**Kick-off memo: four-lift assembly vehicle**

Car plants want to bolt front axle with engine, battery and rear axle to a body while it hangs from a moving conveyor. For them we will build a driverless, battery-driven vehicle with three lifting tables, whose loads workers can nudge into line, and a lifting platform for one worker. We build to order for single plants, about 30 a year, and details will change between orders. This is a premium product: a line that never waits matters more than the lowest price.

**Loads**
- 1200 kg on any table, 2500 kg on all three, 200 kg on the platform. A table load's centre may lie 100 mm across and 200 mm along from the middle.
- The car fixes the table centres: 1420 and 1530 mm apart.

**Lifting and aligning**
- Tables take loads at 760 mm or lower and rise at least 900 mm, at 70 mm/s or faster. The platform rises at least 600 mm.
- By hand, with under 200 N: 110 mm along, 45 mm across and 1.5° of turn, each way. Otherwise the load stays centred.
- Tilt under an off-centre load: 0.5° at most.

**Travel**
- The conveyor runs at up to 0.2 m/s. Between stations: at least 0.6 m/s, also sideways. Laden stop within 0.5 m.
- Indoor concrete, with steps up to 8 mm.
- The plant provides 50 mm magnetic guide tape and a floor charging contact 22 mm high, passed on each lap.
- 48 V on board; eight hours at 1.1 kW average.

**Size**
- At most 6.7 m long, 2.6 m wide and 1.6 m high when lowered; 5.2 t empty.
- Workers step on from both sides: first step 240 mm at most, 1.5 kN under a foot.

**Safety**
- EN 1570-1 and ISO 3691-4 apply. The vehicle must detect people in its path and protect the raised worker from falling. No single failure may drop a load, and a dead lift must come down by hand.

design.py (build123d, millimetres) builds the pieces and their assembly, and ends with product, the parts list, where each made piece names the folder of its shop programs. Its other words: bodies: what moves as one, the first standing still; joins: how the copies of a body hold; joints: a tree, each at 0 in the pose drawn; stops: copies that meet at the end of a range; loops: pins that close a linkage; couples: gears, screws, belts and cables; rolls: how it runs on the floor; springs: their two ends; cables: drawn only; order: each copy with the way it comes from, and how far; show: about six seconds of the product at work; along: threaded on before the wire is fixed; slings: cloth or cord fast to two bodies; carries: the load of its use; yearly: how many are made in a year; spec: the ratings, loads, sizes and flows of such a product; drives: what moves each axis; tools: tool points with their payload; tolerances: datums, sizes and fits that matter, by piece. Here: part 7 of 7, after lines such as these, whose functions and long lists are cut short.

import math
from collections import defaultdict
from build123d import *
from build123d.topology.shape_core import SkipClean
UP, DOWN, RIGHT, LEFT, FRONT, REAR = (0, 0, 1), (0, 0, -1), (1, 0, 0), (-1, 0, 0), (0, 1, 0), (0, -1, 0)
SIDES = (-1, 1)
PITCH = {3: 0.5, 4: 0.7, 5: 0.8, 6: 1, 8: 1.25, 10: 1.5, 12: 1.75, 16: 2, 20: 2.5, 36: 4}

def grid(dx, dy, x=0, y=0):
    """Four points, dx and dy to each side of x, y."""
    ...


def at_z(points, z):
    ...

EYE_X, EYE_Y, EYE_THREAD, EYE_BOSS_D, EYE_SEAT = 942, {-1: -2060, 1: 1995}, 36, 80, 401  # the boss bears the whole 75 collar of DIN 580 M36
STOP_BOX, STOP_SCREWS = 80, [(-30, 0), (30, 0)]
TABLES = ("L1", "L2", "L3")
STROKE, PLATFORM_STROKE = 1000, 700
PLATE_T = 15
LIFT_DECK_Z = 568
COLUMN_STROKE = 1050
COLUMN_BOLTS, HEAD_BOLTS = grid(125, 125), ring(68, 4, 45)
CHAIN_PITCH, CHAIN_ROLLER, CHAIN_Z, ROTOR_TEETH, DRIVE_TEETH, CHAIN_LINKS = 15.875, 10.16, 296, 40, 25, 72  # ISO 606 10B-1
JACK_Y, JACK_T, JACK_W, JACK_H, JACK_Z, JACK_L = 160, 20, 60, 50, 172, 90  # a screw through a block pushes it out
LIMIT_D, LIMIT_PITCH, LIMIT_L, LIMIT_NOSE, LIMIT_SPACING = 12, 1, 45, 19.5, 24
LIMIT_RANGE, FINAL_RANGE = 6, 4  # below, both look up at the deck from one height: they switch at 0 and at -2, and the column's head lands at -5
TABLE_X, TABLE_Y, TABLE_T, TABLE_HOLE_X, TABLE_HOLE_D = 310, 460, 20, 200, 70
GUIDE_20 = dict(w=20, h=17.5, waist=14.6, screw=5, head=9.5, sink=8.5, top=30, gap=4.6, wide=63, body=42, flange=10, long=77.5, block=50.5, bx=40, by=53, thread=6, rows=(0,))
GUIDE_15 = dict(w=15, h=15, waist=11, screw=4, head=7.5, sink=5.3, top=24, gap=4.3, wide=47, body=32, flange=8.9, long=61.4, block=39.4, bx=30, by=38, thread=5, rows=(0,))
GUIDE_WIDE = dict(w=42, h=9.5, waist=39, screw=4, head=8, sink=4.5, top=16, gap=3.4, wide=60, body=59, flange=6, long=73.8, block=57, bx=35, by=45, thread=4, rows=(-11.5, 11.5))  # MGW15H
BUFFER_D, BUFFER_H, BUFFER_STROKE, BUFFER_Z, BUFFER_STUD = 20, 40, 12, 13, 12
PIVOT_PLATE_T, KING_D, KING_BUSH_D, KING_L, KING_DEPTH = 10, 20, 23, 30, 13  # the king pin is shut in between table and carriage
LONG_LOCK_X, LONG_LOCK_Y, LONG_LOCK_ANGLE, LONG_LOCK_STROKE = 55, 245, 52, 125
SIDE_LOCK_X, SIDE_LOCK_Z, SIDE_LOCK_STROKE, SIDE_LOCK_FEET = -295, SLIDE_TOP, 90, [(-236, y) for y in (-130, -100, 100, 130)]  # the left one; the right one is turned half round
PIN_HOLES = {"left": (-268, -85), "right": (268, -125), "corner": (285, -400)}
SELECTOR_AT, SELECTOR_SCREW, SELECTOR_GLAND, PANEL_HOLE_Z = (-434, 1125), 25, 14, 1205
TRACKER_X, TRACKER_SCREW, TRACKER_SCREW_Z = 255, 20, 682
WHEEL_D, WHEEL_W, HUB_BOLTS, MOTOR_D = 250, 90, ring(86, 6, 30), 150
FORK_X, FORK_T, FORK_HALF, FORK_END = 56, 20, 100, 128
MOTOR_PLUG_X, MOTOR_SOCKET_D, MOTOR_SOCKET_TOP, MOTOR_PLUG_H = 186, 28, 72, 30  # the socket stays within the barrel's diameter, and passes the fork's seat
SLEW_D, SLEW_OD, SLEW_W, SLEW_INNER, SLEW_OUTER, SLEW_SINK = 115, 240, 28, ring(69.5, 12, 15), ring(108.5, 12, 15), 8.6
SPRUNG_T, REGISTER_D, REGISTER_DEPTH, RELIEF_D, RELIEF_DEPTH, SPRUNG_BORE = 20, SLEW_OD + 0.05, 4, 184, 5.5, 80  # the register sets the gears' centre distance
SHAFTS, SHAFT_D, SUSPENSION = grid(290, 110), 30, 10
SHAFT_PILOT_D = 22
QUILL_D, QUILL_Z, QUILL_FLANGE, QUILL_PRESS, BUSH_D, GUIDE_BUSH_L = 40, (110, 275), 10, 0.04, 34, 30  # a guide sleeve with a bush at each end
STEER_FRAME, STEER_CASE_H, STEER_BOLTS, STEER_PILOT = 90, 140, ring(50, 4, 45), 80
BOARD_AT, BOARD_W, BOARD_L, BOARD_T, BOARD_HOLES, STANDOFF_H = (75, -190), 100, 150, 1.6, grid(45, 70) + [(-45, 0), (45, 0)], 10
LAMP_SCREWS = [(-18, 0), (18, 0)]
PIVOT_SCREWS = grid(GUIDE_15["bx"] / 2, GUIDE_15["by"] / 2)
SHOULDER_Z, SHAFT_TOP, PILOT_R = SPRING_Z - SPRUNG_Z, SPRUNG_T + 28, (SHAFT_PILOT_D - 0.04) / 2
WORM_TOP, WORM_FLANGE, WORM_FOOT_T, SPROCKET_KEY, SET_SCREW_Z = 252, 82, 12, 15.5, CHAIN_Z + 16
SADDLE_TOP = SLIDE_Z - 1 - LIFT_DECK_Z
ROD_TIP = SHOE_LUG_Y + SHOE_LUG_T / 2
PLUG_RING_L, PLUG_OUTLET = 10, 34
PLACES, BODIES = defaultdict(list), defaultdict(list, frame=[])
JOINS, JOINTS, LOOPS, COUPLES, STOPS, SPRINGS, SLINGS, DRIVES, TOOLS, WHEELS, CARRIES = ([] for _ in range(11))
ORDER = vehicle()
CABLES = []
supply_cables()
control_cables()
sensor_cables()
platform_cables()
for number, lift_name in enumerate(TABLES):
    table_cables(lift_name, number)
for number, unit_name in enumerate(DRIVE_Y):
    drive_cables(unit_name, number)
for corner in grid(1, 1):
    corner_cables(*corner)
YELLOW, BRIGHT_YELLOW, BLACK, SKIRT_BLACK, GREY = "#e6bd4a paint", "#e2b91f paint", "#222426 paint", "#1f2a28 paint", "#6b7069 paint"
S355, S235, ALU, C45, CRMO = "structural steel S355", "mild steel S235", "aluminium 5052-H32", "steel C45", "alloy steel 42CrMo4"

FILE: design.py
MADE = {
    (S355, SKIRT_BLACK): "Left main rail, Right main rail, Well beam, Rear cross beam, Outrigger, Collector outrigger, Platform bearer, Side skirt, Rear skirt, Front skirt, Edge tube, Riser, Bulkhead, Castor plate, Eye boss",
    (S235, SKIRT_BLACK): "Bay floor, Switchgear floor, Rear right housing, Right lamp recess, Right inner wall",
    (S235, YELLOW): "Rear left housing, Front left housing, Front right housing, Lamp recess, Left inner wall, Rear deck frame, Front deck frame, Lid seat, Stop post, Post backing, Post foot, Post head, Scanner guard, Guard lid, Hood, Hood end, Base bridge, Base sill, Prop rack",
    (S355, YELLOW): "Long base web, Short base web, Right long base web, Right short base web, Long base beam, Short base beam, Lift bearer, Base end, Base foot, Foot rib",
    (ALU, "aluminium"): "Walkway plate, Rear left step cover, Rear right step cover, Front left step cover, Front right step cover, Rear deck plate, Front deck plate, Rear hatch, Front hatch, Lamp bracket, Type plate, Power panel, Control panel",
    (ALU, BRIGHT_YELLOW): "Platform floor",
    ("aluminium 6061-T6", "aluminium"): "Bellows strip, Hatch rib, Walkway rib",
    (S235, GREY): "Guide beam, Guide foot, Guide horn, Horn facing",
    (S355, "zinc steel"): "Loose pilot tube, Loose pilot nose, Suspension block, Ball spacer, Fork flange, Fork plate, Fork rib, Sprung plate, Steering bracket, Steering pillar, Guide sleeve, Spring cup, Pivot plate, Lock shoe, Shoe lug, Pole foot",
    (S355, BLACK): "Lift floor, Jack block, Pivot lug, Prop lug, Platform prop lug, Roller track, Platform track, Outer arm, Inner arm, Outer cross tube, Inner cross tube, Lift deck, Buffer bracket, Striker, Slide plate, Table plate, End bar, Hold down clip",
    (S235, BLACK): "Shroud, Hand pole, Switch mast",
    (S235, "zinc steel"): "Bright hand pole",
    (S235, BRIGHT_YELLOW): "Platform deck, Platform rib, Floor ledge, Rear rim, Front rim, Left rim, Right rim, Tube cap, Left rail post, Right rail post, Rail strut, Knee bar, Top bar, Selector panel, Sign panel, Rear toe board, Front toe board, Rail gusset",
    (CRMO, "ground steel"): "Scissor pin, Roller pin, Guide shaft",
    (CRMO, "blackened steel"): "Steering gear, Steering pinion, Prop bar",
    (C45, "blackened steel"): "Locating pin",
    ("tool steel O1", "blackened steel"): "Running pad, Notch plate",
    ("spring steel", "blackened steel"): "Suspension spring",
    ("FR4", "green"): "Interface board",
}
TWINS = {"Right lamp recess": "Lamp recess", "Right inner wall": "Left inner wall"}  # one shape in two finishes


def thread(d, start, way, length, male=False, pitch=None):
    return {"male": male, "d": d, "pitch": pitch or PITCH[d], "from": list(start), "to": [a + length * b for a, b in zip(start, way)]}


def threads(d, points, way, length):
    return [thread(d, p, way, length) for p in points]


def stud(d, length):
    return [thread(d, (0, 0, 0), DOWN, length, True)]


def unit(name, material, finish, grams, tapped=()):
    return {"bought": name, "material": material, "finish": finish, "grams": grams, **({"threads": tapped} if tapped else {})}


COLUMN = f"spiral lifting column, lead screw of two interlocking steel bands, 25 kN, 50 mm lead, stroke {COLUMN_STROKE}, with overspeed fall catch"
HAND_WIND = "hand-wind gear with load-pressure brake and spring-returned clutch"  # it holds 15 N m at the worm
TABLE_GEAR = f"worm gearbox, 100 N m at 150 rpm, slotted foot, {HAND_WIND}, with servo motor 48 V 2 kW, absolute encoder and holding brake"  # 20:1; the brake gives 12 N m at the motor, and the load asks 3.7
PLATFORM_GEAR = f"worm gearbox, 38 N m at 150 rpm, slotted foot, {HAND_WIND}, with servo motor 48 V 750 W, absolute encoder and holding brake"
HUB = "wheel drive: polyurethane wheel 250 x 90, sealed planetary gearbox, 215 N m at 60 rpm, servo motor 48 V 1.5 kW, encoder and holding brake"
STEER = "right-angle planetary gearbox, frame 90, 46 N m at 75 rpm, with servo motor 48 V 400 W, absolute encoder and holding brake"  # 40:1; brake 1.3 N m
CASTOR, SLEWING = "heavy twin-wheel swivel castor, top plate 230 x 180, trail 90, wheels 200 x 60 polyurethane, 2500 kg", "bolted crossed roller bearing 115 x 240 x 28, static 135 kN"
RAIL_20, RAIL_15 = "profile rail and carriage 20, flanged, 760 long, 17.8 kN", "profile rail and carriage 15, flanged, 220 long, 11.4 kN"
RAIL_WIDE = "wide miniature profile rail and carriage MGW15H, 170 long, 8.9 kN"  # it bears 125 N m of yaw; the lock's peak gives 80
LOCK_SLIDE, LOCK_CYLINDER = "linear actuator: ball screw slide with servo motor 24 V 60 W, 600 N, stroke 125, with encoder and end switches", "linear actuator: ball screw cylinder with servo motor 24 V 60 W, 600 N, stroke 90, non-rotating rod, with encoder and end switches"
STOP_STATION, CONSOLE = "emergency stop station 80 x 80, 40 mm head, 2 NC", "control station 222 x 100 with emergency stop (2 NC), up and down buttons"
LAMP, SCANNER, SELECTOR = "LED signal tower 60 mm, 24 V 3 W, three tiers", "safety laser scanner 24 V 4 W, 275 degrees, two channels", "selector switch in a box, 24 V, three positions"
GAP_SWITCH, COLLECTOR = "wobble stick limit switch 24 V, 1 NC", "charging collector 48 V 100 A, two sprung contacts, stroke 20"
LIMIT_THREAD = [thread(LIMIT_D, (0, 0, 0), DOWN, LIMIT_NOSE, True, LIMIT_PITCH)]
SCREWS = {"Cap screw": "ISO4762", "Button screw": "ISO7380", "Countersunk screw": "ISO10642", "Set screw": "ISO4026"}  # those in metal go in with medium thread lock
BOUGHT = {
    "Lock nut M20": {"bought": "ISO7040 M20"}, "Jack screw": {"bought": f"ISO4017 M10x{JACK_L}"}, "Jack nut": {"bought": "ISO4032 M10"}, "Washer M10": {"bought": "ISO7089 M10"},
    "Shim ring": unit("shim ring DIN 988 30 x 42 x 1.8", "steel", "steel", 9.5),
    "Lug dowel": unit("hardened dowel pin ISO 8734 8 x 28", "hardened steel", "ground steel", 11),
    "Suspension chock": unit("pourable epoxy chocking resin, 130 MPa", "epoxy resin", "orange plastic", 140),
    "Fork dowel": unit("hardened dowel pin ISO 8734 8 x 30", "hardened steel", "ground steel", 12),
    "Eye bolt": unit("eye bolt DIN580 M36, 4600 kg", "forged steel C15E", "zinc steel", 2650, stud(EYE_THREAD, 54)),
    "Board standoff": unit("hexagon standoff M3 x 10, male and female", "brass", "brass", 2, stud(3, 6) + threads(3, [(0, 0, STANDOFF_H)], DOWN, 7.5)),
    "Hole plug": unit("hole plug 16", "PA6", "black plastic", 2), "Grommet": unit("rubber grommet 16 x 9", "rubber", "black rubber", 2),
    "Duct sleeve": unit("flanged rubber cable sleeve 50 x 60", "rubber", "black rubber", 14), "Riser sleeve": unit("flanged rubber cable sleeve 50 x 70", "rubber", "black rubber", 16),
    "Power duct sleeve": unit("flanged rubber cable sleeve 70 x 60", "rubber", "black rubber", 30), "Power riser sleeve": unit("flanged rubber cable sleeve 70 x 70", "rubber", "black rubber", 35),
    "Rail sleeve": unit("flanged rubber cable sleeve 50 x 100", "rubber", "black rubber", 30), "Blind grommet": unit("blind rubber grommet 16", "rubber", "black rubber", 2),
    "Left bulkhead entry": unit("EPDM rubber cable entry 330 x 32, 18 ways, IP54", "rubber", "black rubber", 240), "Right bulkhead entry": unit("EPDM rubber cable entry 330 x 32, 10 ways, IP54", "rubber", "black rubber", 230),
    "Left floor entry": unit("EPDM rubber cable entry 532 x 24, 18 ways, IP54", "rubber", "black rubber", 210), "Right floor entry": unit("EPDM rubber cable entry 532 x 24, 15 ways, IP54", "rubber", "black rubber", 210),
    "Web cover": unit("EPDM rubber blanking cover 200 x 18", "rubber", "black rubber", 90),
    "Lid gasket": unit("self-adhesive EPDM foam strip 8 x 3, closed cell", "foam", "black rubber", 9), "Lead bung": unit("slit rubber sealing disc 117 x 18 x 12", "rubber", "black rubber", 140),
    "Skirt sleeve": unit("flanged rubber cable sleeve 16 x 60", "rubber", "black rubber", 4), "Short sleeve": unit("flanged rubber cable sleeve 16 x 13", "rubber", "black rubber", 2),
    "Post sleeve": unit("flanged rubber cable sleeve 16 x 22", "rubber", "black rubber", 2), "Bearer sleeve": unit("flanged rubber cable sleeve 32 x 120", "rubber", "black rubber", 20),
    "Floor sleeve": unit("flanged rubber cable sleeve 50 x 15", "rubber", "black rubber", 6), "Deck sleeve": unit("flanged rubber cable sleeve 40 x 15", "rubber", "black rubber", 5),
    "Pole plug": unit("tube plug, round 50 x 3", "HDPE", "black plastic", 12), "Pilot plug": unit("tube plug, round 80 x 5", "HDPE", "black plastic", 28),
    "Spherical bearing": unit("spherical plain bearing GE 30 UK-2RS, 30 x 47 x 22, PTFE lined, 65 kN", "bearing steel", "ground steel", 160),
    "Guide bush": unit("wrapped composite bush 30 x 34 x 30", "steel strip with bronze and PTFE lining", "tin-plated steel", 45),
    "King bush": unit("wrapped composite bush 20 x 23 x 10", "steel strip with bronze and PTFE lining", "tin-plated steel", 8),
    "King pin": unit("hardened dowel pin ISO 8734 20 x 30", "hardened steel", "ground steel", 73),
    "Track roller": unit("needle track roller NATR30-PP, 30 x 62 x 29, sealed", "bearing steel", "ground steel", 480),
    "Circlip": {**unit("shaft circlip DIN 471 30 x 1.5, groove 28.6 x 1.6", "spring steel", "blackened spring steel", 3.158), "flexible": True},
    "Column housing": unit(COLUMN, "cast iron", "#4a5560 paint", 34000), "Column rotor": unit(COLUMN, "steel", "steel", 12000),
    "Lower column band": unit(COLUMN, "stainless steel", "stainless steel", 4500), "Upper column band": unit(COLUMN, "stainless steel", "stainless steel", 4200),
    "Column head": unit(COLUMN, "stainless steel", "stainless steel", 6800, threads(10, at_z(HEAD_BOLTS, LIFT_DECK_Z), DOWN, PLATE_T)),
    "Table worm gearbox": unit(TABLE_GEAR, "cast iron", "#3d6ea5 paint", 14000), "Table worm output": unit(TABLE_GEAR, "steel", "ground steel", 600), "Table lift motor": unit(TABLE_GEAR, "aluminium", "black paint", 11000),
    "Platform worm gearbox": unit(PLATFORM_GEAR, "cast iron", "#3d6ea5 paint", 14000), "Platform worm output": unit(PLATFORM_GEAR, "steel", "ground steel", 600), "Platform lift motor": unit(PLATFORM_GEAR, "aluminium", "black paint", 3800),
    "Table hand wind": unit(TABLE_GEAR, "steel", "#3d6ea5 paint", 1700), "Platform hand wind": unit(PLATFORM_GEAR, "steel", "#3d6ea5 paint", 1700),
    "Drive sprocket": unit("sprocket 10B-1, 25 teeth, bore 25, keyway 8, tapped M8 over the key", "steel C45", "blackened steel", 1500, threads(8, [(40, 0, SET_SCREW_Z)], LEFT, 24)),
    "Lift chain": unit(f"roller chain 10B-1, simplex, {CHAIN_LINKS} pitches", "steel", "grey steel", 1090),
    "Limit switch": unit(f"inductive proximity switch M12 x 1, 24 V, PNP, flush, range {LIMIT_RANGE}", "brass", "nickel", 30, LIMIT_THREAD),
    "Final limit switch": unit(f"fail-safe inductive proximity switch M12 x 1, 24 V, two OSSD outputs, flush, range {FINAL_RANGE}", "brass", "nickel", 30, LIMIT_THREAD),
    "Chain switch": unit("inductive proximity switch 24 V, PNP, side sensing, range 8, on a long stem", "PBT", "orange plastic", 110, stud(8, 12)),
    "Draw wire encoder": unit("draw wire absolute encoder 24 V, 1250 mm, CANopen", "aluminium", "aluminium", 650),
    "Draw wire end": unit("threaded wire end M5", "brass", "brass", 9, stud(5, 7)),
    "Junction box": unit("junction box with CANopen Safety inputs and outputs, 24 V, separate actuator supply, 12 sockets", "PBT", "grey plastic", 250),
    "Long rail": unit(RAIL_20, "bearing steel", "ground steel", 1680), "Cross rail": unit(RAIL_15, "bearing steel", "ground steel", 320), "Lock rail": unit(RAIL_WIDE, "bearing steel", "ground steel", 490),
    "Lock carriage": unit(RAIL_WIDE, "bearing steel", "ground steel", 215, threads(4, at_z(grid(GUIDE_WIDE["bx"] / 2, GUIDE_WIDE["by"] / 2), GUIDE_WIDE["top"]), DOWN, GUIDE_WIDE["flange"])),
    "Long carriage": unit(RAIL_20, "bearing steel", "ground steel", 400, threads(6, at_z(grid(GUIDE_20["bx"] / 2, GUIDE_20["by"] / 2), GUIDE_20["top"]), DOWN, GUIDE_20["flange"])),
    "Cross carriage": unit(RAIL_15, "bearing steel", "ground steel", 170, threads(5, at_z(PIVOT_SCREWS, GUIDE_15["top"]), DOWN, GUIDE_15["flange"])),
    "Rubber buffer": unit("polyurethane rubber buffer 20 x 40, 90 Shore A, 20 J at 12 mm, one stud M6", "rubber", "black rubber", 22, stud(6, BUFFER_STUD)),
    "Ball unit": unit("heavy-duty ball transfer unit, recirculating, steel ball 38.1, body 60.3, top flange 76.2, 1100 kg", "bearing steel", "zinc steel", 1260),
    "Lock roller": unit("cam follower 19 x 11, short stud M8, 4.6 kN", "bearing steel", "ground steel", 27, stud(8, 11)),
    "Lock slide": unit(LOCK_SLIDE, "aluminium", "aluminium", 2100), "Lock saddle": unit(LOCK_SLIDE, "steel", "steel", 450, threads(8, [(0, 0, SADDLE_TOP)], DOWN, 14)),
    "Lock cylinder": unit(LOCK_CYLINDER, "aluminium", "aluminium", 1300), "Lock motor": unit(LOCK_CYLINDER, "aluminium", "#4b5157 paint", 900),
    "Lock rod": unit(LOCK_CYLINDER, "steel", "chrome", 600, threads(12, [(0, ROD_TIP, 0)], FRONT, 20)),
    "Gap switch": unit(GAP_SWITCH, "zinc", "#7d8790 paint", 220), "Gap switch wand": unit(GAP_SWITCH, "PA6", "#e0453a plastic", 20),
    "Safety edge": unit("pressure-sensitive safety edge 10 x 36 x 1020, self-adhesive, wired through", "rubber", "black rubber", 220),
    "End safety edge": unit("pressure-sensitive safety edge 10 x 36 x 680, self-adhesive, wired through", "rubber", "black rubber", 150),
    "Last safety edge": unit("pressure-sensitive safety edge 10 x 36 x 680, self-adhesive, ended with 8.2 kOhm", "rubber", "black rubber", 150),
    "Edge evaluator": unit("safety edge evaluator 24 V 2 W, for 8.2 kOhm, two safe outputs", "PBT", "#d8b020 plastic", 120),
    "Table bellows": unit("lift table bellows 696 x 1026, closed 173, open 1250, with split steel end frames", "coated fabric", "black fabric", 7500),
    "Bellows": unit("lift table bellows 1030 x 670, closed 400, open 1200, with steel end frames", "coated fabric", "black fabric", 6000),
    "Console box": unit(CONSOLE, "steel", YELLOW, 900), "Console lid": unit(CONSOLE, "steel", YELLOW, 850),
    "Console stop button": unit(CONSOLE, "PA6", "#c8323c plastic", 40), "Console push button": unit(CONSOLE, "PA6", "#b8bcc0 plastic", 30),

    "Selector box": unit(SELECTOR, "ABS", "#e6bd4a plastic", 120, threads(5, [(0, s * SELECTOR_SCREW, 0) for s in SIDES], UP, 14)), "Selector front": unit(SELECTOR, "ABS", "#a3a19a plastic", 80),
    "Tracking sensor": unit("optical tracking sensor 24 V 3 W, CANopen", "aluminium", "#7d8087 paint", 350, threads(5, [(s * TRACKER_SCREW, 0, 0) for s in SIDES], FRONT, 12)),
    "Drive wheel": unit(HUB, "polyurethane", "#b5622a plastic", 14000),
    "Traction motor": unit(HUB, "aluminium", "black paint", 11000, [thread(MOTOR_SOCKET_D, (0, MOTOR_SOCKET_TOP, MOTOR_PLUG_X), REAR, PLUG_RING_L, True, 1.5)]),
    "Motor plug": unit("angled hybrid motor plug 48 V 45 A, ring M28 x 1.5", "zinc", "nickel", 150, [thread(MOTOR_SOCKET_D, (0, 0, -PLUG_RING_L), UP, PLUG_RING_L, pitch=1.5)]),
    "Motor coupling": unit("hybrid cable connector 48 V 45 A, on a foot, with cable grips", "zinc", "nickel", 320),
    "Hub gearbox": unit(HUB, "steel", "steel", 9000, threads(10, at_z(HUB_BOLTS, FORK_X), DOWN, 10)),
    "Slewing outer ring": unit(SLEWING, "bearing steel", "ground steel", 3971), "Slewing inner ring": unit(SLEWING, "bearing steel", "ground steel", 2829, threads(8, at_z(SLEW_INNER, 0), UP, SLEW_W)),
    "Steering gearmotor": unit(STEER, "steel", "black paint", 7500, threads(6, at_z(STEER_BOLTS, 0), DOWN, 15)), "Steering shaft": unit(STEER, "steel", "ground steel", 260),
    "Castor top": unit(CASTOR, "steel", "zinc steel", 7000), "Castor fork": unit(CASTOR, "steel", "zinc steel", 6500), "Castor wheel": unit(CASTOR, "polyurethane", "#b5622a plastic", 11000),
    "Stop box base": unit(STOP_STATION, "PC", "#33383d plastic", 80, threads(4, at_z(STOP_SCREWS, 0), UP, 12)), "Stop box lid": unit(STOP_STATION, "PC", "#d9dcdc plastic", 110),
    "Emergency stop button": unit(STOP_STATION, "PA6", "#c8323c plastic", 40),
    "Lamp base": unit(LAMP, "PC", "#6f746c plastic", 140, threads(4, at_z(LAMP_SCREWS, 0), UP, 12)), "Red lamp tier": unit(LAMP, "PC", "#9c7c6c plastic", 60), "Green lamp tier": unit(LAMP, "PC", "#6f9a6c plastic", 60),
    "Safety scanner": unit(SCANNER, "aluminium", "#d8b020 paint", 700), "Scanner window": unit(SCANNER, "PC", "black plastic", 90),
    "Pendant socket": unit("pendant socket, 12 poles, 24 V", "aluminium", "#9aa0a8 paint", 250),
    "Battery": unit("lithium iron phosphate battery 48 V 50 Ah, with protection board, fuse and thermistors", "steel", "#2d3a4a paint", 32000),
    "Servo drive": unit("servo drive 48 V, 50 A (120 A peak), CANopen, input fuse, safe torque off, brake output", "aluminium", "#30343a paint", 950),
    "Contactor": unit("DC contactor 48 V 250 A, coil 24 V, mirror contact", "PBT", "black plastic", 700),
    "Main fuse": unit("fuse 160 A 80 V in its holder", "PBT", "black plastic", 250),
    "Branch fuses": unit("fuse holder 80 V, two separate ways, with fuses 20 A and 10 A", "PBT", "black plastic", 120),
    "Control fuses": unit("fuse block 32 V, four ways, with fuses 4 A, 3 A, 1 A and 10 A", "PBT", "black plastic", 180),
    "Converter": unit("DC/DC converter 48 V to 24 V, 750 W", "aluminium", "aluminium", 1500),
    "Lock converter": unit("DC/DC converter 48 V to 24 V, 240 W, three outputs limited to 4 A", "aluminium", "aluminium", 550),
    "Precharge unit": unit("precharge unit 48 V: resistor 10 Ohm 100 W and relay, coil 24 V", "aluminium", "#30343a paint", 260),
    "Bus bar": unit("distribution block 48 V 250 A, two poles, with a 20 A fused way", "PA6", "grey plastic", 700),
    "Vehicle controller": unit("vehicle controller 24 V 15 W, CANopen and Ethernet", "aluminium", "#30343a paint", 1100),
    "Safety controller": unit("safety controller 24 V 5 W, two channels", "PC", "#d8b020 plastic", 450),
    "Radio": unit("WLAN client 24 V 5 W, with a socket for an outside antenna", "aluminium", "grey paint", 400),
    "Antenna": unit("low-profile WLAN antenna 2.4 and 5 GHz, with coaxial lead", "ABS", "black plastic", 90),
    "Guide sensor": unit("magnetic guide sensor 24 V 1 W, for 50 mm tape", "aluminium", "black paint", 300),
    "Tag reader": unit("RFID tag reader 24 V 2 W", "PBT", "black plastic", 200),
    "Charging collector": unit(COLLECTOR, "PA6", "black plastic", 1500), "Collector brush": unit(COLLECTOR, "copper", "copper", 450),
    "Main switch": unit("battery isolator switch 48 V 300 A, two poles, lockable", "PA6", "#c8323c plastic", 450),
    "Reset station": unit("push button station 24 V, lit reset and start buttons, 1 NO each", "PC", "grey plastic", 160),
    "Sounder": unit("sounder 24 V 1 W, 90 dB", "ABS", "black plastic", 60),
}
OWN_THREADS = {
    "Guide shaft": [thread(20, (0, 0, SPRUNG_T), UP, SHAFT_TOP - SPRUNG_T, True), thread(20, (0, 0, SHOULDER_Z - 5), DOWN, 35, True)],
    "Locating pin": [thread(10, (0, 0, -3), DOWN, 13, True)], "Table plate": threads(10, at_z(PIN_HOLES.values(), 0), UP, TABLE_T),
}


def piece_list():
    pieces = {}
    for (material, finish), names in MADE.items():
        for name in names.split(", "):
            pieces[name] = {"folder": TWINS.get(name, name).lower().replace(" ", "_"), "material": material, "finish": finish, **({"threads": OWN_THREADS[name]} if name in OWN_THREADS else {})}
    screws = {name: {"bought": f"{SCREWS[kind]} {size}"} for name in PLACES for kind, _, size in [name.rpartition(" ")] if kind in SCREWS}
    return {**pieces, **BOUGHT, **screws}


def all_tables(joint, value):
    return {f"{name} {joint}": value for name in TABLES}


product = {
    "name": "Four-lift automotive assembly AGV (chassis marriage mobile robot)",
    "yearly": 30,
    "pieces": piece_list(),
    "bodies": dict(BODIES),
    "joins": JOINS, "joints": JOINTS, "loops": LOOPS, "couples": COUPLES, "stops": STOPS, "springs": SPRINGS,
    "slings": SLINGS + [["Bellows-1", "frame", "platform"]],
    "drives": DRIVES, "tools": TOOLS, "carries": CARRIES,
    # Rail 48 V, 160 A (130 A with all lifts rising): four packs of 50 Ah in parallel > isolator, first pole > 160 A fuse > two contactors in series >
    #   a distribution block on each panel (red and black cores of 35 mm2) > eight servo drives, 50 A and 120 A peak, each on its own pair of 16 mm2.
    #   At a reset the first contactor closes, the precharge unit (10 A fuse before it, the block's 20 A way behind) fills the drives' links across the second, and then that closes.
    #   The collector (100 A) > isolator, second pole > a third contactor, which the vehicle controller closes at the charger > the same fuse. With the isolator open nothing is fed.
    # Rail 24 V, 31 A: 20 A branch fuse, unswitched > converter > 2 x 6 mm2 > control fuses > safety controller with its scanners (4 A),
    #   vehicle controller with its sensors and the sounder (3 A), radio (1 A), interface board (10 A). The thinnest cores behind 4 A have 0.5 mm2.
    # Rail 24 V switched, 10 A: the left block's 20 A way, behind both contactors > lock converter > a pair of its own to each table's junction box (4 A) > the nine lock actuators.
    # Motors, each with its brake (the drive's brake output) and encoder in one orange hybrid cable; each drive's I2t limit is set to its motor's current:
    #   right drives 1 to 3: L1 to L3, 2 kW, 46 A, 10 mm2; right drive 4: L4, 750 W, 18 A, 2.5 mm2; left drives 2 and 4: steering, 400 W, 10 A, 1 mm2;
    #   left drives 1 and 3: rear and front wheel, 1.5 kW, 35 A, 6 mm2, from the coupling on as three phase leads and one for brake and encoder, through the hollow steering axis.
    # Each lift: a violet trunk (24 V, 4 A fuse, CAN) from board plugs J5 to J8 to its junction box. On the box: two limit switches, the chain switch, the draw wire encoder,
    #   and up the scissor arms the three lock actuators (drivers built in, on the switched rail; 2.5 A, so they centre one at a time, and withdraw together under 1 A each);
    #   on L4 the console, selector and tracking sensor. On its safe inputs, which reach the safety controller over the bus and not the drives' software:
    #   the two final limits, the gap switch (L2, L3) and the edge evaluator, which reads 8.2 kOhm free, a short when an edge is pressed and an open circuit when a wire breaks.
    # Safety controller, two channels each: four post buttons, the console's button (cores of its own through L4's box), four scanners,
    #   and the pendant's stop and enabling switch (eight poles of its socket; a blind plug bridges the stop). It takes a reset only from the reset button, on release.
    #   Its outputs feed both contactor coils, the precharge relay and, in the violet chain with the bus, the torque-off inputs of the eight servo drives:
    #   a stop cuts them and the locks, and the brakes fall in. Nothing moves until the start button has been pressed and the sounder has warned for 2 s.
    # Vehicle controller: CAN to drives and board (J1), two guide sensors, tag reader, sounder, radio and its antenna. Board: signal towers (J2, J3), the pendant's supply and bus (J4).
    # No fans: each shut bay gives its 70 W or less to the frame through its aluminium panel and steel floor.
    "cables": CABLES,  # where several share a duct or a hole, some are drawn on one line, and ties and plugs are left out
    "rolls": {"along": list(FRONT), "wheels": WHEELS},
    "order": ORDER,
    "show": [{"move": {"roll": 700}, "seconds": 1},
             {"move": {**all_tables("lift", STROKE), "L4 lift": PLATFORM_STROKE, **all_tables("length lock", LONG_LOCK_STROKE), **all_tables("left lock", SIDE_LOCK_STROKE), **all_tables("right lock", SIDE_LOCK_STROKE)}, "seconds": 2},
             {"move": {**all_tables("float along", 110), **all_tables("float across", -40), **all_tables("float turn", 1.5)}, "seconds": 0.7},
             {"move": {**all_tables("float along", 0), **all_tables("float across", 0), **all_tables("float turn", 0)}, "seconds": 0.6},
             {"move": {**all_tables("lift", 0), "L4 lift": 0, **all_tables("length lock", 0), **all_tables("left lock", 0), **all_tables("right lock", 0)}, "seconds": 1.7},
             {"move": {"rear steer": -45, "front steer": 45}, "seconds": 0.6}],
    "tolerances": {name: {"features": [{"at": [*at, 5], "d": d, "size": "H7", "position": band} for at in places]} for name, d, band, places in (
        ("Table plate", KING_D, 0.3, [(0, 0)]), ("Sprung plate", SHAFT_PILOT_D, 0.1, SHAFTS), ("Suspension block", QUILL_D, 0.1, [p for p in SHAFTS if p[0] > 0]))},
    "spec": {"size": [None, None, None], "grams": 4200000, "volts": 48, "watts": 1100, "run_hours": 8},
}
